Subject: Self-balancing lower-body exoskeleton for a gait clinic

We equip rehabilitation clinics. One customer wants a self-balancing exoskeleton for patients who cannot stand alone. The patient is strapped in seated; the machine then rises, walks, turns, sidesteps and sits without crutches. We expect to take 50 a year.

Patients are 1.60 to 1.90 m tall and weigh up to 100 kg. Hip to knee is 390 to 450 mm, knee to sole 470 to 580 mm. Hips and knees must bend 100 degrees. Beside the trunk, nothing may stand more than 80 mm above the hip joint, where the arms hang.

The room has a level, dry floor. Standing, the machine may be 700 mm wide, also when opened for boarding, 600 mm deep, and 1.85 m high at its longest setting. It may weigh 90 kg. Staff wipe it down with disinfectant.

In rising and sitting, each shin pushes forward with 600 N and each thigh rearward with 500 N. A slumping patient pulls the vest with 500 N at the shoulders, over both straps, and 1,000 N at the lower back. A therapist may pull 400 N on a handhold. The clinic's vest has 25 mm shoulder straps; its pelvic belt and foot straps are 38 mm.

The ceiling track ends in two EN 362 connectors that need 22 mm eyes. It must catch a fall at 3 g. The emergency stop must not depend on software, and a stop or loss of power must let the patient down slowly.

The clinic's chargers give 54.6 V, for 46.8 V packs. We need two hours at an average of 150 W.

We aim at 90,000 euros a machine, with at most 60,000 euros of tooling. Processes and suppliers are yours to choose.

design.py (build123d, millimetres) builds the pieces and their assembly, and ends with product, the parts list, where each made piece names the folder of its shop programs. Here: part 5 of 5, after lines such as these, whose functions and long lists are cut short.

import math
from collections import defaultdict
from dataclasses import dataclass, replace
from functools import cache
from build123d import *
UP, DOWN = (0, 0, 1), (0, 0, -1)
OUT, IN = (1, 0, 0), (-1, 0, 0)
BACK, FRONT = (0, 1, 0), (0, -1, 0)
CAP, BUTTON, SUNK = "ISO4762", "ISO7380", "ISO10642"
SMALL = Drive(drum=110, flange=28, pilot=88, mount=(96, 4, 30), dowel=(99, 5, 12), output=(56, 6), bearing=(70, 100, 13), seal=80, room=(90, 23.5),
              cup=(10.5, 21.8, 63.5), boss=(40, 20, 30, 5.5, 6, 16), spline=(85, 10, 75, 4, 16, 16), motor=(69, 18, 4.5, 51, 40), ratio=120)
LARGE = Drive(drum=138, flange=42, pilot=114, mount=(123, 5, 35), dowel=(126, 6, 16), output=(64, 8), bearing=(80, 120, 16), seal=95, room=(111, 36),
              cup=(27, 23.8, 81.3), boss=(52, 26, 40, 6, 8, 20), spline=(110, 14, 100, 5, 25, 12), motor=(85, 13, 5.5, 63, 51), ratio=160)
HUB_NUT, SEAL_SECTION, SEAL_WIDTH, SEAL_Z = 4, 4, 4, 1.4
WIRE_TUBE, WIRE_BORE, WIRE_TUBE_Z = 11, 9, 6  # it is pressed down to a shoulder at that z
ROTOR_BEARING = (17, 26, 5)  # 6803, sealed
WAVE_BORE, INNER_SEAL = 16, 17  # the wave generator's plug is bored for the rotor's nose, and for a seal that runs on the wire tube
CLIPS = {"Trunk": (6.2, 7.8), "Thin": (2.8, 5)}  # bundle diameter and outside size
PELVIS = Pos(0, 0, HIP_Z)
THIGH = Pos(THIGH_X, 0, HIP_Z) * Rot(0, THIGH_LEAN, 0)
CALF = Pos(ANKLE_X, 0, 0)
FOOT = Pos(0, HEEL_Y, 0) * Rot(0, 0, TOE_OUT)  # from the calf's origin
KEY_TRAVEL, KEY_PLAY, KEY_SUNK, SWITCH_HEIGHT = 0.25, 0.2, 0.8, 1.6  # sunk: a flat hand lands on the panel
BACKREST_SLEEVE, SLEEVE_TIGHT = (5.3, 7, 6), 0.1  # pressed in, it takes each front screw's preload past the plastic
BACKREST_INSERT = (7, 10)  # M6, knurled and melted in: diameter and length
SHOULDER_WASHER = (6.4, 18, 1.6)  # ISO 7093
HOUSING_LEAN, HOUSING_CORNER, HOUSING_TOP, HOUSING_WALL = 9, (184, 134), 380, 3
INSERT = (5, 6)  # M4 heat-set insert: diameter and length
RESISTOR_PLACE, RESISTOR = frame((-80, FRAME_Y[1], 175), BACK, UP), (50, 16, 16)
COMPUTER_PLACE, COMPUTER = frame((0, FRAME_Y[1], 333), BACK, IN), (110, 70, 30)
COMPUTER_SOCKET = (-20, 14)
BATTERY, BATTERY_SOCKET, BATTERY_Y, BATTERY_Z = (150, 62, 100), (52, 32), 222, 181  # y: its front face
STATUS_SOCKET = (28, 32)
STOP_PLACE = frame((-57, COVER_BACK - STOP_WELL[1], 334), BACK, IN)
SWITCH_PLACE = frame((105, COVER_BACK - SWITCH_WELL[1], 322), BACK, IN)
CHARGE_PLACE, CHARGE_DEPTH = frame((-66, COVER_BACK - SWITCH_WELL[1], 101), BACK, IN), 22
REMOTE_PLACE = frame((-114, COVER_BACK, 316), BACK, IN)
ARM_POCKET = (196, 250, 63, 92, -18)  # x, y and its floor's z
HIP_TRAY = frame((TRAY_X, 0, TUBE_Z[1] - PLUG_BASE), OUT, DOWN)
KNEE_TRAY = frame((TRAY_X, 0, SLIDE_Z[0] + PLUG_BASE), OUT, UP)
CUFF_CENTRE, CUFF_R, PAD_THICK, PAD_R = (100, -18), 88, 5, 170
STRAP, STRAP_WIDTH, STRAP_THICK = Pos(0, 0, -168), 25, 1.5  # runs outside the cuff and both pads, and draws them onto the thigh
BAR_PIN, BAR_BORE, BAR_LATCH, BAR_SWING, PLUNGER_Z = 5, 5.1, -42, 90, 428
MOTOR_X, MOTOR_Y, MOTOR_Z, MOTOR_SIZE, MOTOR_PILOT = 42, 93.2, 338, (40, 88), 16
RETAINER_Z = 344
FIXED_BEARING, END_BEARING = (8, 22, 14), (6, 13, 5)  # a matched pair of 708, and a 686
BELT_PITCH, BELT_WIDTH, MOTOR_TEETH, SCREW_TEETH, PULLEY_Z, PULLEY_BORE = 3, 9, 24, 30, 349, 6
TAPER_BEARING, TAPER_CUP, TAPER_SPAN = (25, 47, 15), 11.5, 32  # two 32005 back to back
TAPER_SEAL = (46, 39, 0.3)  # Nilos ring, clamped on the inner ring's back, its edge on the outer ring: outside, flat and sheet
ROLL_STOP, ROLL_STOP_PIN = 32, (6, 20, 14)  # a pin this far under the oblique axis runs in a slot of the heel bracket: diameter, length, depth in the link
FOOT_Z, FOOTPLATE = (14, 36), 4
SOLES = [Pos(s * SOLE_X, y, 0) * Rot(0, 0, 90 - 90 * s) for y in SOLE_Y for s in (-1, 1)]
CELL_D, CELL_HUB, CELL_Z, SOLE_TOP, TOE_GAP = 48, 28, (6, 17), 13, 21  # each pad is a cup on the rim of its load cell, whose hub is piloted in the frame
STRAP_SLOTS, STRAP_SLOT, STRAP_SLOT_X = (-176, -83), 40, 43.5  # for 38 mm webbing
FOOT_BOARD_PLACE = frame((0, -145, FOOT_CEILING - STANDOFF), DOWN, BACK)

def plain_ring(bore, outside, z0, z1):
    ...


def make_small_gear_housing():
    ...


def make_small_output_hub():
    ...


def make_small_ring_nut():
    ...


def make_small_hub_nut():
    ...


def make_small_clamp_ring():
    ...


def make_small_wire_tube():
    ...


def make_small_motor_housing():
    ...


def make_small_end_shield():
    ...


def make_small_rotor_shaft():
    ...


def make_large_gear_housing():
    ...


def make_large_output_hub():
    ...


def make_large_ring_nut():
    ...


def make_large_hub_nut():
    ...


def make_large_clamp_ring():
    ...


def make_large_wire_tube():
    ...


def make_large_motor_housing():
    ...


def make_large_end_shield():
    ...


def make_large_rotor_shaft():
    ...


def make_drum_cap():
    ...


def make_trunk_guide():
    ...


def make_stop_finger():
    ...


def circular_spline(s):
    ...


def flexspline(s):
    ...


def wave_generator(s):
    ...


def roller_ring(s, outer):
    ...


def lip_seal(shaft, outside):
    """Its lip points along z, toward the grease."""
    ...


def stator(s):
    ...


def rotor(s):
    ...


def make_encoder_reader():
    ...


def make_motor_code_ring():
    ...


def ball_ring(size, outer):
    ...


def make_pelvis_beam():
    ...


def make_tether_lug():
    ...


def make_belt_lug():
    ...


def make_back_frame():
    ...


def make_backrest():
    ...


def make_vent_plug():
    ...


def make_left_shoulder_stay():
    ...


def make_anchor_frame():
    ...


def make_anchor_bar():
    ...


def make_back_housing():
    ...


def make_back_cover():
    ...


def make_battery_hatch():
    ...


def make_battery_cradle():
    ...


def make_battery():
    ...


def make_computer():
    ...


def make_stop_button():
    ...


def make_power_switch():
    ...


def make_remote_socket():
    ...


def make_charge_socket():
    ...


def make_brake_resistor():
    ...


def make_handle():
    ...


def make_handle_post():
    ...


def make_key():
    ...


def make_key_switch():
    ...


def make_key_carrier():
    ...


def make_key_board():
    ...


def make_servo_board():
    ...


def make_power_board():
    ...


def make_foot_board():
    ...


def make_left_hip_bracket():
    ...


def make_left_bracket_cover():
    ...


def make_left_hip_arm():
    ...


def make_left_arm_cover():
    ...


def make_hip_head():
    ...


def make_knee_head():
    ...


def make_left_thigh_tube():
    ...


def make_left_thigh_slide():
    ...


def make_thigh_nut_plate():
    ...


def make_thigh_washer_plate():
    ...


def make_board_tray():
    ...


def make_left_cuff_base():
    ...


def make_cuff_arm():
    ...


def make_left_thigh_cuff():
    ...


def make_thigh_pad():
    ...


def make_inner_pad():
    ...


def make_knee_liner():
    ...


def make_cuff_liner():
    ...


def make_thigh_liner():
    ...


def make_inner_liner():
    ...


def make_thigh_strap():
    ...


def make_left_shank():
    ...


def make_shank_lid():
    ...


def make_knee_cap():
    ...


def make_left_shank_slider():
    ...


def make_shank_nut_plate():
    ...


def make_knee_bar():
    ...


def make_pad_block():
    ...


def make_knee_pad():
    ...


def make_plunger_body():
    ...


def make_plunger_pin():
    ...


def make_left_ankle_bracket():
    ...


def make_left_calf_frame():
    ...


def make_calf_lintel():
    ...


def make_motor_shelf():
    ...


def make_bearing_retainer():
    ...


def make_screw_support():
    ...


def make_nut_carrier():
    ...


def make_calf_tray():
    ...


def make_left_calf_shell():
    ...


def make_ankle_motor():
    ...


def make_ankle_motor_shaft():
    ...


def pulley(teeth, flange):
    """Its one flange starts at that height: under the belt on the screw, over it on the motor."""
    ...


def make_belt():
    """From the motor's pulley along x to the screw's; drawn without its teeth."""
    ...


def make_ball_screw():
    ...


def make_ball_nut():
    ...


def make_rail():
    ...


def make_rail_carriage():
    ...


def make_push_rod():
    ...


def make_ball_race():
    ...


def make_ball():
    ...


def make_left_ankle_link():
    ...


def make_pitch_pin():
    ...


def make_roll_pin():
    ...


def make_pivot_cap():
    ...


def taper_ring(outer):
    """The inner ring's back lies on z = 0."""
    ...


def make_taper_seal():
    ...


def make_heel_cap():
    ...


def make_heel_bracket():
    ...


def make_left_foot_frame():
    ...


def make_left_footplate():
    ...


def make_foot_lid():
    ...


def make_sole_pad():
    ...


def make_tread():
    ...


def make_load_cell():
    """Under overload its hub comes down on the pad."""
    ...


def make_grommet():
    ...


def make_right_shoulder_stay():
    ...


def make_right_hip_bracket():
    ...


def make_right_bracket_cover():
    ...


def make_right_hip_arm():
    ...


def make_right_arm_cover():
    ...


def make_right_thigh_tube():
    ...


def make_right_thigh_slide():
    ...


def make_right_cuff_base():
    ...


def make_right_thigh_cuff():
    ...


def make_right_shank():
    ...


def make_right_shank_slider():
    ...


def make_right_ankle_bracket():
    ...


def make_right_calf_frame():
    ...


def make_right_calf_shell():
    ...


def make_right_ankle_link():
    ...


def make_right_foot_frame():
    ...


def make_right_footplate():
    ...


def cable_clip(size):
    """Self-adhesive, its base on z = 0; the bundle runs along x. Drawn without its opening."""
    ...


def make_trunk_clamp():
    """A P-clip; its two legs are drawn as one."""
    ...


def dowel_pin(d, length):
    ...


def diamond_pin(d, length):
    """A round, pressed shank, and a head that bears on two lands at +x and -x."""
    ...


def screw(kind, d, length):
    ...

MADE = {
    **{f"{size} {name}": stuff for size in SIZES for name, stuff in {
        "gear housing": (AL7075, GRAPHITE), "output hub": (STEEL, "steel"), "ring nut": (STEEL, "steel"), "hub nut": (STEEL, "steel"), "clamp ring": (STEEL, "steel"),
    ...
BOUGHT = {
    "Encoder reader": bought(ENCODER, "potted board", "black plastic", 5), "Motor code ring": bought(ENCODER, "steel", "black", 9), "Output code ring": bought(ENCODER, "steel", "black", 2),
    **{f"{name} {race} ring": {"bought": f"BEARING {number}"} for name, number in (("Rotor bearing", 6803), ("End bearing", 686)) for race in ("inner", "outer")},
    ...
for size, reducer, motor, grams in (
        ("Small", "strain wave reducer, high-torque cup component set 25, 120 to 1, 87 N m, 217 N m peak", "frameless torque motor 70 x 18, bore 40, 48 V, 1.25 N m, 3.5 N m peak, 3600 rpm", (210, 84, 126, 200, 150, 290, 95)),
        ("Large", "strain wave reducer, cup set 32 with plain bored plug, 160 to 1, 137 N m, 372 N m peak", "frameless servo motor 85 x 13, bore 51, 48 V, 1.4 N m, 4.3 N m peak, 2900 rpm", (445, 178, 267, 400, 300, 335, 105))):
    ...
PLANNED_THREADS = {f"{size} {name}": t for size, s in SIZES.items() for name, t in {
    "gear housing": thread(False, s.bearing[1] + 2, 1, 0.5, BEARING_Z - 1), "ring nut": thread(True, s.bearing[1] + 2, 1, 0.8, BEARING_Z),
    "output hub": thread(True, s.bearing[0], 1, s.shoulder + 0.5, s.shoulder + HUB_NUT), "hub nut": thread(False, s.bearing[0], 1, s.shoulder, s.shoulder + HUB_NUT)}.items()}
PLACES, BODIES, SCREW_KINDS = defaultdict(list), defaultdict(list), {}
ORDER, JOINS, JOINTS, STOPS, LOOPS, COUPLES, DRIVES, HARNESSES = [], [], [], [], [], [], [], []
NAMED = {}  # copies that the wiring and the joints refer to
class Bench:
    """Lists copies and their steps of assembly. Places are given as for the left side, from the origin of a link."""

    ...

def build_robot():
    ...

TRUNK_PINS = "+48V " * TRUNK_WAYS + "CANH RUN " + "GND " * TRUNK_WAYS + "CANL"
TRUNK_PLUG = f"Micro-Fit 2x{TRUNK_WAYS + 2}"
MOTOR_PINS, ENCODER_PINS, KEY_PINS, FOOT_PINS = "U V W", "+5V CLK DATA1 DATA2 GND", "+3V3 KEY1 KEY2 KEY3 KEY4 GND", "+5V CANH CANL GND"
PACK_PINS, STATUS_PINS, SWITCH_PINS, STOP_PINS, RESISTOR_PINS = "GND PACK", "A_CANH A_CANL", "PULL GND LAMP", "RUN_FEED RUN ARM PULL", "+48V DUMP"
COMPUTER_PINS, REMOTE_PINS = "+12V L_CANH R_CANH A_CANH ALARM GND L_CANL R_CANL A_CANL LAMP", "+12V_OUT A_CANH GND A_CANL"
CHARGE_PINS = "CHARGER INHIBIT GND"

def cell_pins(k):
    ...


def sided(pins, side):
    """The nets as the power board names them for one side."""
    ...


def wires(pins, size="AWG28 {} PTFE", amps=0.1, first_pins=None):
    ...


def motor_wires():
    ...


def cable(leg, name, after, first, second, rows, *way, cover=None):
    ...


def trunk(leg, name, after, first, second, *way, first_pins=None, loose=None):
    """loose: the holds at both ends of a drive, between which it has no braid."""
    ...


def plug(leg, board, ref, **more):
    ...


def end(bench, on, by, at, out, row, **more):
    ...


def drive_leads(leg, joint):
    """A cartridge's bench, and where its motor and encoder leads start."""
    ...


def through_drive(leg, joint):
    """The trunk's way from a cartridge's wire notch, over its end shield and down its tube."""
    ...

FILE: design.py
def wire_hip(leg):
    hip, after, boards = leg.at(PELVIS), "@" + leg.name("hip head"), NAMED["computer"]
    drive, motor, encoder = drive_leads(leg, "hip abduction")
    cable(leg, "abduction motor", after, motor, plug(leg, "hip abduction", "J3", after=boards), motor_wires(), *hip.points((36, 166, 55), (33, 172, 100), (27, 188, 135)))
    cable(leg, "abduction encoder", after, encoder, plug(leg, "hip abduction", "J4", after=boards), wires(ENCODER_PINS), *drive.points((30, 7, 99), (58, 4, 98)), *hip.points((44, 158, 66)), "frame clip", *hip.points((50, 172, 140), (34, 178, 172)), cover="sleeve")
    arm = NAMED[leg.name("arm")]
    trunk(leg, "abduction trunk", arm, plug(leg, "hip abduction", "J1", after=boards), plug(leg, "hip rotation", "J2", fitted_in_place=True),
          *hip.points((29, 186, 128), (36, 168, 110)), "frame trunk clip", *hip.points((39, 157, 62)), *through_drive(leg, "hip abduction"), *hip.points((84, 258, 0), (95, 267, 0)), "bracket ear clip",
          *hip.points((170, 267, 1), (185, 266, 16), (191, 260, 32)), loose=("hip abduction clamp", "bracket ear clip"))
    drive, motor, encoder = drive_leads(leg, "hip rotation")
    cable(leg, "rotation motor", arm, motor, plug(leg, "hip rotation", "J3"), motor_wires(), *hip.points((223, 212, -26), (221, 228, -23), (219, 248, -22), (205, 260, -22)))
    cable(leg, "rotation encoder", arm, encoder, plug(leg, "hip rotation", "J4"), wires(ENCODER_PINS), *drive.points((22, 7, 81), (40, 6, 80), (49, 3, 71)),
          *hip.points((227, 222, -27), (227, 240, -15), (212, 250, 6), (196, 246, 9)), cover="sleeve")
    parting = (220, sum(ARM_POCKET[2:4]) / 2, ARM_POCKET[4] + 9)
    trunk(leg, "rotation trunk", arm, plug(leg, "hip rotation", "J1"), end(hip, arm, TRUNK_PLUG, parting, OUT, BACK, fitted_in_place=True, mates=f"{leg.name('hip trunk').capitalize()}.a"),
          *hip.points((205, 264, -35), (220, 250, -35), (220, 225, -33)), *through_drive(leg, "hip rotation")[1:], *hip.points((208, 157, 41), (208, 148, 48)), "arm top clip",
          *hip.points((208, 90, 47), (214, 75, 42), (233, 72, 30), (245, 78, 8)), loose=("hip rotation clamp", "arm top clip"))
    trunk(leg, "hip trunk", after, end(hip, arm, TRUNK_PLUG, parting, IN, BACK, mates=f"{leg.name('rotation trunk').capitalize()}.b"), plug(leg, "hip flexion", "J1", fitted_in_place=True),
          *hip.points((194, 78, -6), (184, 60, 0)), "arm ear clip", *hip.points((186, 14, 0), (196, 2, 0)), *through_drive(leg, "hip flexion")[::-1], *leg.at(THIGH * HIP_TRAY).points((-20, -7, 43), (12, -1, 39)),
          loose=("arm ear clip", "hip flexion clamp"))


def wire_thigh(leg):
    upper, lower, thigh = leg.at(THIGH * HIP_TRAY), leg.at(THIGH * KNEE_TRAY), leg.at(THIGH)
    for name, joint, tray in (("hip", "hip flexion", upper), ("knee", "knee", lower)):
        drive, motor, encoder = drive_leads(leg, joint)
        after = NAMED[leg.name(f"{name} tray clip")]["by"]
        cable(leg, f"{name} motor", after, motor, plug(leg, joint, "J3"), motor_wires(), *drive.points((47, 0, 70), (57, 0, 66)), *tray.points((-15, 0, 43), (22, 0, 39)))
        cable(leg, f"{name} encoder", after, encoder, plug(leg, joint, "J4"), wires(ENCODER_PINS), *drive.points((22, 7, 81), (40, 8, 80), (48, 8, 72), (57, 8, 65)),
              *tray.points((-15, 9, 43), (20, 17, 34)), f"{name} encoder clip", *tray.points((66, 12, 30)), cover="sleeve")
    after = "@" + leg.name("hip head")
    cable(leg, "thigh keys", after, plug(leg, "hip flexion", "J5"), plug(leg, "key", "J1"), wires(KEY_PINS), *upper.points((62, -6, 28), (40, -16, 28), (14, -18, 22), (14, -27, 17)))
    trunk(leg, "thigh trunk", after, plug(leg, "hip flexion", "J2"), plug(leg, "knee", "J2"), *upper.points((80, 3, 35), (60, 4, 34), (50, -8, 37)), "hip tray clip",
          *thigh.points((24, -19.5, -278), (24, 0, -298), (24, 19.5, -278)), "knee tray clip", *lower.points((76, -16, 41), (85, -5, 37)))

def wire_shank(leg):
    calf, foot = leg.at(CALF), leg.at(CALF * FOOT)
    trunk(leg, "shank trunk", NAMED[leg.name("shank ear clip")]["by"], plug(leg, "knee", "J1", after=NAMED[leg.name("knee tray clip")]["by"]), plug(leg, "outer ankle", "J1", after="@" + leg.name("calf"), fitted_in_place=True),
          *leg.at(THIGH * KNEE_TRAY).points((12, -1, 39), (-20, -7, 43)), *through_drive(leg, "knee"), *leg.points((169, 0, 557), (162, 0, 548)), "shank ear clip",
          *leg.points((163, 0, 502), (170, 0, 488)), "shank pocket clip", *leg.points((182, 14, 386)), "shank bend clip", *leg.points((179, 92, 342)), "nut plate clip", *leg.points((178, 103, 226), (174, 122, 205), (170, 141, 226)), "slider clip",
          *calf.points((98, 141, 296), (80, 143, 305), (62, 148, 292)), "calf frame clip", "calf board clip", *calf.points((36, 142, 189), (35, 123, 179)), loose=("knee clamp", "shank ear clip"))
    after = "@" + leg.name("calf tray")
    for name, s, to_motor, to_encoder in (("outer", 1, [(24, 104, 185), (22, 120, 168)], [(5, 100, 190), (-8, 125, 168)]), ("inner", -1, [(-23, 106, 192), (-22, 115, 174)], [(-5, 98, 195), (7, 106, 174)])):
        motor = NAMED[leg.name(f"{name} motor")]
        phases, angle = (end(calf, motor, "lead", (s * (MOTOR_X - 9), MOTOR_Y + y, MOTOR_Z - MOTOR_SIZE[1]), DOWN, OUT, pitch=pitch) for y, pitch in ((4, 2), (-4, 0.8)))
        cable(leg, f"{name} ankle motor", after, phases, plug(leg, f"{name} ankle", "J3"), motor_wires(), *calf.points((s * 28, 98, 225), *to_motor))
        cable(leg, f"{name} ankle encoder", after, angle, plug(leg, f"{name} ankle", "J4"), wires(ENCODER_PINS), *calf.points((s * 22, 90, 230), *to_encoder))
    trunk(leg, "calf trunk", after, plug(leg, "outer ankle", "J2"), plug(leg, "inner ankle", "J2"), *calf.points((-27, 122, 158), (0, 118, 152), (27, 114, 158)))
    cable(leg, "foot lead", "@" + leg.name("foot"), plug(leg, "inner ankle", "J6"), plug(leg, "foot", "J1", fitted_in_place=True), wires(FOOT_PINS),
          *calf.points((18, 103, 175), (-15, 96, 186), (-42, 90, 180)), "calf tray clip", *calf.points((-43, 72, 118), (-40, 38, 104), (-38, 24, 72)), "foot grommet",
          *foot.points((-41, -31, 20), (-40, -42, 16), (-37, -90, 16), (-26, -103, 22), (-6, -102, 24)), cover="braid")
    for k, sole in enumerate(SOLES):
        x, y = sole.position.X, sole.position.Y
        across, along, socket = math.copysign(1, x), 1 if y else -1, k if leg.side == "left" else k ^ 1
        level = FOOT_BOARD_PLACE.position.Y - 15 * along
        cell = NAMED[leg.name(f"cell {k}")]
        cable(leg, f"{'toe' if y else 'heel'} cell {k % 2 + 1}", cell, end(foot, cell, "lead", (x, y + along * CELL_HUB / 2, 15.5), (0, along, 0), OUT, pitch=0.8),
              plug(leg, "foot", f"J{2 + socket}", keyed="each lead reaches only its own socket"), wires(cell_pins(socket), amps=0.02), *foot.points((x, y + 95 * along, 16), (across * 32, level - 8 * along, 24)))


def wire_back(legs):
    back, after = Bench("back", PELVIS), NAMED["computer"]
    for leg, feed in zip(legs, ("J3", "J4")):
        half = leg.at(PELVIS)
        trunk(leg, "feed", after, plug(back, "power", feed, keyed="it reaches only its own side"), plug(leg, "hip abduction", "J2"), *half.points((27, 190, 216)), first_pins=sided(TRUNK_PINS, leg.side))
    pack, top = NAMED["battery"], Vector(0, BATTERY_Y, BATTERY_Z + BATTERY[2] / 2)
    cable(back, "pack lead", after, end(back, pack, "XT90", top + BATTERY_SOCKET, UP, OUT, after=pack), plug(back, "power", "J1"), wires(PACK_PINS, "AWG10 {} silicone", 30),
          *back.points((52, 250, 276), (51, 222, 288)), "pack tie")
    cable(back, "charge lead", after, plug(back, "power", "J10"), end(back.at(CHARGE_PLACE), NAMED["charge socket"], "solder", (0, 0, -CHARGE_DEPTH), DOWN, OUT, pitch=3), wires(CHARGE_PINS, "AWG20 {} PTFE", 3),
          *back.points((-20, 195, 262), (-10, 212, 215)), "charge clip", *back.points((-14, 212, 112), (-50, 215, 96), (-65, 240, 100)))
    cable(back, "status lead", after, end(back, pack, "Micro-Fit 2x1", top + STATUS_SOCKET, UP, OUT, after=pack), plug(back, "power", "J9"), wires(STATUS_PINS, "AWG24 {} PTFE"),
          *back.points((29, 246, 260), (34, 215, 260), (54, 188, 257)), cover="twisted")
    cable(back, "switch lead", after, plug(back, "power", "J2"), end(back.at(SWITCH_PLACE), NAMED["power switch"], "solder", (0, 0, -25), DOWN, OUT, pitch=4), wires(SWITCH_PINS, "AWG24 {} PTFE"),
          *back.points((62, 190, 260), (72, 211, 234)), "switch clip", *back.points((110, 216, 250), (107, 232, 312)))
    computer = back.at(COMPUTER_PLACE)
    cable(back, "computer lead", after, plug(back, "power", "J5"), end(computer, after, "Micro-Fit 2x5", (-COMPUTER[0] / 2, *COMPUTER_SOCKET), IN, BACK), wires(COMPUTER_PINS, "AWG22 {} PTFE", 1.5),
          *back.points((8, 192, 292), (55, 194, 308), (80, 178, 313)), cover="twisted")
    cable(back, "stop lead", after, plug(back, "power", "J6"), end(back.at(STOP_PLACE), NAMED["stop button"], "solder", (0, 0, -28), DOWN, OUT, pitch=3), wires(STOP_PINS, "AWG24 {} PTFE"),
          *back.points((-20, 190, 295), (-20, 200, 335), (-48, 212, 345)))
    cable(back, "resistor lead", NAMED["brake resistor"], end(back.at(RESISTOR_PLACE), NAMED["brake resistor"], "lead", (RESISTOR[0] / 2, 0, RESISTOR[2] / 2), OUT, BACK, pitch=3), plug(back, "power", "J7"),
          wires(RESISTOR_PINS, "AWG18 {} PTFE", 2), *back.points((-78, 175, 228), (-66, 190, 248)))
    cable(back, "remote lead", after, plug(back, "power", "J8"), end(back.at(REMOTE_PLACE), NAMED["remote socket"], "solder", (0, 0, -14), DOWN, OUT, pitch=1.6), wires(REMOTE_PINS, "AWG24 {} PTFE", 0.5),
          *back.points((-54, 195, 276), (-70, 211, 236)), "remote clip", *back.points((-112, 216, 250), (-114, 242, 308)), cover="twisted")
    cable(back, "therapist keys", after, plug(legs[0], "hip abduction", "J5"), plug(back, "therapist", "J1"), wires(KEY_PINS),
          *back.points((18, 182, 192), (9, 208, 202)), "cradle clip", *back.points((8, 216, 310), (10, 232, 350), (15, 268, 332)))


def copies(piece, shape):
    return [place * shape for place in PLACES[piece]]


def stride(side):
    poses = (({"hip flexion": 58, "knee": 72, "ankle pitch": 14}, 1), ({"hip flexion": 42, "knee": 34, "ankle pitch": -8, "hip abduction": 15, "hip rotation": 16, "ankle roll": 14}, 1),
             ({"hip flexion": 24, "knee": 38, "ankle pitch": 14, "hip abduction": 0, "hip rotation": 0, "ankle roll": 0}, 0.7), ({"hip flexion": 0, "knee": 0, "ankle pitch": 0}, 0.6))
    return [{"move": {f"{side} {joint}": angle for joint, angle in pose.items()}, "seconds": seconds} for pose, seconds in poses]


if __name__ == "__main__":
    build_robot()
    assembly = Compound(children=[
        *copies("Small gear housing", make_small_gear_housing()),  # Small gear housing
        *copies("Small output hub", make_small_output_hub()),  # Small output hub
        *copies("Small ring nut", make_small_ring_nut()),  # Small ring nut
        *copies("Small hub nut", make_small_hub_nut()),  # Small hub nut
        *copies("Small clamp ring", make_small_clamp_ring()),  # Small clamp ring
        *copies("Small wire tube", make_small_wire_tube()),  # Small wire tube
        *copies("Small motor housing", make_small_motor_housing()),  # Small motor housing
        *copies("Small end shield", make_small_end_shield()),  # Small end shield
        *copies("Small rotor shaft", make_small_rotor_shaft()),  # Small rotor shaft
        *copies("Large gear housing", make_large_gear_housing()),  # Large gear housing
        *copies("Large output hub", make_large_output_hub()),  # Large output hub
        *copies("Large ring nut", make_large_ring_nut()),  # Large ring nut
        *copies("Large hub nut", make_large_hub_nut()),  # Large hub nut
        *copies("Large clamp ring", make_large_clamp_ring()),  # Large clamp ring
        *copies("Large wire tube", make_large_wire_tube()),  # Large wire tube
        *copies("Large motor housing", make_large_motor_housing()),  # Large motor housing
        *copies("Large end shield", make_large_end_shield()),  # Large end shield
        *copies("Large rotor shaft", make_large_rotor_shaft()),  # Large rotor shaft
        *copies("Left hip bracket", make_left_hip_bracket()),  # Left hip bracket
        *copies("Right hip bracket", make_right_hip_bracket()),  # Right hip bracket
        *copies("Left bracket cover", make_left_bracket_cover()),  # Left bracket cover
        *copies("Right bracket cover", make_right_bracket_cover()),  # Right bracket cover
        *copies("Left hip arm", make_left_hip_arm()),  # Left hip arm
        *copies("Right hip arm", make_right_hip_arm()),  # Right hip arm
        *copies("Left arm cover", make_left_arm_cover()),  # Left arm cover
        *copies("Right arm cover", make_right_arm_cover()),  # Right arm cover
        *copies("Left thigh tube", make_left_thigh_tube()),  # Left thigh tube
        *copies("Right thigh tube", make_right_thigh_tube()),  # Right thigh tube
        *copies("Left thigh slide", make_left_thigh_slide()),  # Left thigh slide
        *copies("Right thigh slide", make_right_thigh_slide()),  # Right thigh slide
        *copies("Left cuff base", make_left_cuff_base()),  # Left cuff base
        *copies("Right cuff base", make_right_cuff_base()),  # Right cuff base
        *copies("Left thigh cuff", make_left_thigh_cuff()),  # Left thigh cuff
        *copies("Right thigh cuff", make_right_thigh_cuff()),  # Right thigh cuff
        *copies("Left shank", make_left_shank()),  # Left shank
        *copies("Right shank", make_right_shank()),  # Right shank
        *copies("Left shank slider", make_left_shank_slider()),  # Left shank slider
        *copies("Right shank slider", make_right_shank_slider()),  # Right shank slider
        *copies("Left ankle bracket", make_left_ankle_bracket()),  # Left ankle bracket
        *copies("Right ankle bracket", make_right_ankle_bracket()),  # Right ankle bracket
        *copies("Left calf frame", make_left_calf_frame()),  # Left calf frame
        *copies("Right calf frame", make_right_calf_frame()),  # Right calf frame
        *copies("Left calf shell", make_left_calf_shell()),  # Left calf shell
        *copies("Right calf shell", make_right_calf_shell()),  # Right calf shell
        *copies("Left ankle link", make_left_ankle_link()),  # Left ankle link
        *copies("Right ankle link", make_right_ankle_link()),  # Right ankle link
        *copies("Left foot frame", make_left_foot_frame()),  # Left foot frame
        *copies("Right foot frame", make_right_foot_frame()),  # Right foot frame
        *copies("Left footplate", make_left_footplate()),  # Left footplate
        *copies("Right footplate", make_right_footplate()),  # Right footplate
        *copies("Pelvis beam", make_pelvis_beam()),  # Pelvis beam
        *copies("Tether lug", make_tether_lug()),  # Tether lug
        *copies("Belt lug", make_belt_lug()),  # Belt lug
        *copies("Stop finger", make_stop_finger()),  # Stop finger
        *copies("Calf lintel", make_calf_lintel()),  # Calf lintel
        *copies("Back frame", make_back_frame()),  # Back frame
        *copies("Backrest", make_backrest()),  # Backrest
        *copies("Left shoulder stay", make_left_shoulder_stay()),  # Left shoulder stay
        *copies("Right shoulder stay", make_right_shoulder_stay()),  # Right shoulder stay
        *copies("Anchor frame", make_anchor_frame()),  # Anchor frame
        *copies("Anchor bar", make_anchor_bar()),  # Anchor bar
        *copies("Back housing", make_back_housing()),  # Back housing
        *copies("Back cover", make_back_cover()),  # Back cover
        *copies("Battery hatch", make_battery_hatch()),  # Battery hatch
        *copies("Battery cradle", make_battery_cradle()),  # Battery cradle
        *copies("Handle", make_handle()),  # Handle
        *copies("Handle post", make_handle_post()),  # Handle post
        *copies("Key", make_key()),  # Key
        *copies("Key carrier", make_key_carrier()),  # Key carrier
        *copies("Drum cap", make_drum_cap()),  # Drum cap
        *copies("Knee cap", make_knee_cap()),  # Knee cap
        *copies("Trunk guide", make_trunk_guide()),  # Trunk guide
        *copies("Hip head", make_hip_head()),  # Hip head
        *copies("Knee head", make_knee_head()),  # Knee head
        *copies("Board tray", make_board_tray()),  # Board tray
        *copies("Thigh nut plate", make_thigh_nut_plate()),  # Thigh nut plate
        *copies("Thigh washer plate", make_thigh_washer_plate()),  # Thigh washer plate
        *copies("Shank nut plate", make_shank_nut_plate()),  # Shank nut plate
        *copies("Cuff arm", make_cuff_arm()),  # Cuff arm
        *copies("Thigh pad", make_thigh_pad()),  # Thigh pad
        *copies("Inner pad", make_inner_pad()),  # Inner pad
        *copies("Shank lid", make_shank_lid()),  # Shank lid
        *copies("Knee bar", make_knee_bar()),  # Knee bar
        *copies("Pad block", make_pad_block()),  # Pad block
        *copies("Knee pad", make_knee_pad()),  # Knee pad
        *copies("Knee liner", make_knee_liner()),  # Knee liner
        *copies("Cuff liner", make_cuff_liner()),  # Cuff liner
        *copies("Thigh liner", make_thigh_liner()),  # Thigh liner
        *copies("Inner liner", make_inner_liner()),  # Inner liner
        *copies("Motor shelf", make_motor_shelf()),  # Motor shelf
        *copies("Bearing retainer", make_bearing_retainer()),  # Bearing retainer
        *copies("Screw support", make_screw_support()),  # Screw support
        *copies("Nut carrier", make_nut_carrier()),  # Nut carrier
        *copies("Calf tray", make_calf_tray()),  # Calf tray
        *copies("Push rod", make_push_rod()),  # Push rod
        *copies("Pitch pin", make_pitch_pin()),  # Pitch pin
        *copies("Roll pin", make_roll_pin()),  # Roll pin
        *copies("Pivot cap", make_pivot_cap()),  # Pivot cap
        *copies("Heel cap", make_heel_cap()),  # Heel cap
        *copies("Heel bracket", make_heel_bracket()),  # Heel bracket
        *copies("Foot lid", make_foot_lid()),  # Foot lid
        *copies("Sole pad", make_sole_pad()),  # Sole pad
        *copies("Tread", make_tread()),  # Tread
        *copies("Servo board", make_servo_board()),  # Servo board
        *copies("Power board", make_power_board()),  # Power board
        *copies("Foot board", make_foot_board()),  # Foot board
        *copies("Key board", make_key_board()),  # Key board
        *copies("Small circular spline", circular_spline(SMALL)),  # Small circular spline
        *copies("Small flexspline", flexspline(SMALL)),  # Small flexspline
        *copies("Small wave generator", wave_generator(SMALL)),  # Small wave generator
        *copies("Small roller outer ring", roller_ring(SMALL, True)),  # Small roller outer ring
        *copies("Small roller inner ring", roller_ring(SMALL, False)),  # Small roller inner ring
        *copies("Small lip seal", lip_seal(SMALL.seal, SMALL.seal + 2 * SEAL_SECTION)),  # Small lip seal
        *copies("Small stator", stator(SMALL)),  # Small stator
        *copies("Small rotor", rotor(SMALL)),  # Small rotor
        *copies("Large circular spline", circular_spline(LARGE)),  # Large circular spline
        *copies("Large flexspline", flexspline(LARGE)),  # Large flexspline
        *copies("Large wave generator", wave_generator(LARGE)),  # Large wave generator
        *copies("Large roller outer ring", roller_ring(LARGE, True)),  # Large roller outer ring
        *copies("Large roller inner ring", roller_ring(LARGE, False)),  # Large roller inner ring
        *copies("Large lip seal", lip_seal(LARGE.seal, LARGE.seal + 2 * SEAL_SECTION)),  # Large lip seal
        *copies("Inner seal", lip_seal(WIRE_TUBE, INNER_SEAL)),  # Inner seal
        *copies("Large stator", stator(LARGE)),  # Large stator
        *copies("Large rotor", rotor(LARGE)),  # Large rotor
        *copies("Rotor bearing outer ring", ball_ring(ROTOR_BEARING, True)),  # Rotor bearing outer ring
        *copies("Rotor bearing inner ring", ball_ring(ROTOR_BEARING, False)),  # Rotor bearing inner ring
        *copies("End bearing outer ring", ball_ring(END_BEARING, True)),  # End bearing outer ring
        *copies("End bearing inner ring", ball_ring(END_BEARING, False)),  # End bearing inner ring
        *copies("Fixed bearing outer ring", ball_ring(FIXED_BEARING, True)),  # Fixed bearing outer ring
        *copies("Fixed bearing inner ring", ball_ring(FIXED_BEARING, False)),  # Fixed bearing inner ring
        *copies("Taper bearing outer ring", taper_ring(True)),  # Taper bearing outer ring
        *copies("Taper bearing inner ring", taper_ring(False)),  # Taper bearing inner ring
        *copies("Output code ring", plain_ring(WIRE_TUBE + 0.08, 19, -5, -3.5)),  # Output code ring
        *copies("Rod ball", make_ball()),  # Rod ball
        *copies("Rod ball race", make_ball_race()),  # Rod ball race
        *copies("Ankle motor shaft", make_ankle_motor_shaft()),  # Ankle motor shaft
        *copies("Motor pulley", pulley(MOTOR_TEETH, 16)),  # Motor pulley
        *copies("Screw pulley", pulley(SCREW_TEETH, 5)),  # Screw pulley
        *copies("Set screw", plain_ring(0, 3, -5, 0)),  # Set screw
        *copies("Lock nut", plain_ring(8, 12, RETAINER_Z, PULLEY_Z)),  # Lock nut
        *copies("Shim ring", plain_ring(25.1, 35, -1, -TAPER_SEAL[2])),  # Shim ring
        *copies("Taper seal", make_taper_seal()),  # Taper seal
        *copies("Shim pack", plain_ring(25.1, 35, TAPER_BEARING[2], TAPER_SPAN - TAPER_BEARING[2])),  # Shim pack
        *copies("Hinge pin", plain_ring(0, BAR_PIN, 0, 50)),  # Hinge pin
        *copies("Insert", plain_ring(4, INSERT[0], -INSERT[1], 0)),  # Insert
        *copies("Panel nut", plain_ring(16, 20, -6, -2)),  # Panel nut
        *copies("Socket nut", plain_ring(8, 11, -5.5, -HOUSING_WALL)),  # Socket nut
        *copies("Backrest insert", plain_ring(6, BACKREST_INSERT[0], -BACKREST_INSERT[1], 0)),  # Backrest insert
        *copies("Backrest sleeve", plain_ring(BACKREST_SLEEVE[0], BACKREST_SLEEVE[1] + SLEEVE_TIGHT, 0, BACKREST_SLEEVE[2])),  # Backrest sleeve
        *copies("Shoulder washer", plain_ring(*SHOULDER_WASHER[:2], 0, SHOULDER_WASHER[2])),  # Shoulder washer
        *copies("Vent plug", make_vent_plug()),  # Vent plug
        *copies("Small dowel", dowel_pin(*SMALL.dowel[1:])),  # Small dowel
        *copies("Large dowel", dowel_pin(*LARGE.dowel[1:])),  # Large dowel
        *copies("Small diamond pin", diamond_pin(*SMALL.dowel[1:])),  # Small diamond pin
        *copies("Large diamond pin", diamond_pin(*LARGE.dowel[1:])),  # Large diamond pin
        *copies("Roll stop pin", dowel_pin(*ROLL_STOP_PIN[:2])),  # Roll stop pin
        *copies("Remote socket", make_remote_socket()),  # Remote socket
        *copies("Charge socket", make_charge_socket()),  # Charge socket
        *copies("Brake resistor", make_brake_resistor()),  # Brake resistor
        *copies("Trunk clip", cable_clip(CLIPS["Trunk"])),  # Trunk clip
        *copies("Trunk clamp", make_trunk_clamp()),  # Trunk clamp
        *copies("Thin clip", cable_clip(CLIPS["Thin"])),  # Thin clip
        *copies("Encoder reader", make_encoder_reader()),  # Encoder reader
        *copies("Motor code ring", make_motor_code_ring()),  # Motor code ring
        *copies("Ankle motor", make_ankle_motor()),  # Ankle motor
        *copies("Belt", make_belt()),  # Belt
        *copies("Ball screw", make_ball_screw()),  # Ball screw
        *copies("Ball nut", make_ball_nut()),  # Ball nut
        *copies("Rail", make_rail()),  # Rail
        *copies("Rail carriage", make_rail_carriage()),  # Rail carriage
        *copies("Load cell", make_load_cell()),  # Load cell
        *copies("Plunger body", make_plunger_body()),  # Plunger body
        *copies("Plunger pin", make_plunger_pin()),  # Plunger pin
        *copies("Thigh strap", make_thigh_strap()),  # Thigh strap
        *copies("Battery", make_battery()),  # Battery
        *copies("Computer", make_computer()),  # Computer
        *copies("Stop button", make_stop_button()),  # Stop button
        *copies("Power switch", make_power_switch()),  # Power switch
        *copies("Key switch", make_key_switch()),  # Key switch
        *copies("Key switch plunger", plain_ring(0, 2, 0.5, SWITCH_HEIGHT)),  # Key switch plunger
        *copies("Grommet", make_grommet()),  # Grommet
        *copies("Countersunk screw M3x8", screw(SUNK, 3, 8)),  # Countersunk screw M3x8
        *copies("Countersunk screw M3x10", screw(SUNK, 3, 10)),  # Countersunk screw M3x10
        *copies("Countersunk screw M4x12", screw(SUNK, 4, 12)),  # Countersunk screw M4x12
        *copies("Countersunk screw M4x16", screw(SUNK, 4, 16)),  # Countersunk screw M4x16
        *copies("Countersunk screw M4x20", screw(SUNK, 4, 20)),  # Countersunk screw M4x20
        *copies("Countersunk screw M5x10", screw(SUNK, 5, 10)),  # Countersunk screw M5x10
        *copies("Countersunk screw M5x12", screw(SUNK, 5, 12)),  # Countersunk screw M5x12
        *copies("Countersunk screw M5x16", screw(SUNK, 5, 16)),  # Countersunk screw M5x16
        *copies("Countersunk screw M5x20", screw(SUNK, 5, 20)),  # Countersunk screw M5x20
        *copies("Countersunk screw M5x25", screw(SUNK, 5, 25)),  # Countersunk screw M5x25
        *copies("Countersunk screw M6x16", screw(SUNK, 6, 16)),  # Countersunk screw M6x16
        *copies("Countersunk screw M6x20", screw(SUNK, 6, 20)),  # Countersunk screw M6x20
        *copies("Countersunk screw M6x30", screw(SUNK, 6, 30)),  # Countersunk screw M6x30
        *copies("Countersunk screw M8x20", screw(SUNK, 8, 20)),  # Countersunk screw M8x20
        *copies("Countersunk screw M8x25", screw(SUNK, 8, 25)),  # Countersunk screw M8x25
        *copies("Countersunk screw M8x30", screw(SUNK, 8, 30)),  # Countersunk screw M8x30
        *copies("Cap screw M3x8", screw(CAP, 3, 8)),  # Cap screw M3x8
        *copies("Cap screw M4x10", screw(CAP, 4, 10)),  # Cap screw M4x10
        *copies("Cap screw M4x12", screw(CAP, 4, 12)),  # Cap screw M4x12
        *copies("Cap screw M4x14", screw(CAP, 4, 14)),  # Cap screw M4x14
        *copies("Cap screw M4x16", screw(CAP, 4, 16)),  # Cap screw M4x16
        *copies("Cap screw M4x30", screw(CAP, 4, 30)),  # Cap screw M4x30
        *copies("Cap screw M4x40", screw(CAP, 4, 40)),  # Cap screw M4x40
        *copies("Cap screw M5x25", screw(CAP, 5, 25)),  # Cap screw M5x25
        *copies("Cap screw M5x35", screw(CAP, 5, 35)),  # Cap screw M5x35
        *copies("Cap screw M5x40", screw(CAP, 5, 40)),  # Cap screw M5x40
        *copies("Cap screw M6x16", screw(CAP, 6, 16)),  # Cap screw M6x16
        *copies("Cap screw M6x25", screw(CAP, 6, 25)),  # Cap screw M6x25
        *copies("Cap screw M6x30", screw(CAP, 6, 30)),  # Cap screw M6x30
        *copies("Cap screw M8x20", screw(CAP, 8, 20)),  # Cap screw M8x20
        *copies("Button screw M3x5", screw(BUTTON, 3, 5)),  # Button screw M3x5
        *copies("Button screw M3x6", screw(BUTTON, 3, 6)),  # Button screw M3x6
        *copies("Button screw M3x8", screw(BUTTON, 3, 8)),  # Button screw M3x8
        *copies("Button screw M3x10", screw(BUTTON, 3, 10)),  # Button screw M3x10
        *copies("Button screw M3x12", screw(BUTTON, 3, 12)),  # Button screw M3x12
        *copies("Button screw M4x8", screw(BUTTON, 4, 8)),  # Button screw M4x8
        *copies("Button screw M4x10", screw(BUTTON, 4, 10)),  # Button screw M4x10
        *copies("Button screw M5x12", screw(BUTTON, 5, 12)),  # Button screw M5x12
        *copies("Button screw M6x12", screw(BUTTON, 6, 12)),  # Button screw M6x12
        *copies("Button screw M6x16", screw(BUTTON, 6, 16)),  # Button screw M6x16
        *copies("Button screw M6x20", screw(BUTTON, 6, 20)),  # Button screw M6x20
        *copies("Button screw M8x22", screw(BUTTON, 8, 22)),  # Button screw M8x22
        *copies("Button screw M8x30", screw(BUTTON, 8, 30)),  # Button screw M8x30
    ])
    product = {
        "name": "Atalante X self-balancing exoskeleton",
        "yearly": 50,
        "pieces": {
            **{name: {"folder": name.lower().replace(" ", "_"), "material": material, "finish": finish, **({"threads": PLANNED_THREADS[name]} if name in PLANNED_THREADS else {})} for name, (material, finish) in MADE.items()},
            **BOUGHT,
            **{name: {"bought": f"{kind} M{d}x{length}"} for name, (kind, d, length) in SCREW_KINDS.items()},
        },
        "bodies": BODIES, "joins": JOINS, "joints": JOINTS, "stops": STOPS, "loops": LOOPS, "couples": COUPLES, "drives": DRIVES, "order": ORDER,
        "harnesses": HARNESSES,
        "balances": True,
        # A swinging leg carries the patient's: 10 kg of thigh in the cuff, 6 kg of shank and foot. The padded vest, the pelvic belt and the calf and foot straps are left off
        "tools": [tool for leg in (Bench("left"), Bench("right")) for tool in (
            {"on": NAMED[leg.name("cuff")], "at": leg.at(PELVIS).point(*CUFF_CENTRE, STRAP.position.Z), "payload_kg": 10},
            {"on": NAMED[leg.name("footplate")], "at": leg.at(CALF * FOOT).point(0, STRAP_SLOTS[1], FOOT_Z[1] + FOOTPLATE), "payload_kg": 6})],
        "carries": [{"on": [NAMED["left footplate"], NAMED["right footplate"]], "newtons": 1000}],  # a patient of 100 kg
        "spec": {"grams": 80000, "size": [592, 537, 1520], "volts": 46.8, "watts": 150, "run_hours": 2,
                 "loads": [{"on": NAMED["left knee pad"], "newtons": 600, "way": FRONT}, {"on": NAMED["left cuff"], "newtons": 500, "way": BACK},  # rising and sitting
                           {"on": "Handle-1", "newtons": 400, "way": BACK}, {"on": "Tether lug-1", "newtons": 2700, "way": UP}]},  # the therapist; a fall caught at 3 g
        "show": stride("left") + stride("right"),
    }
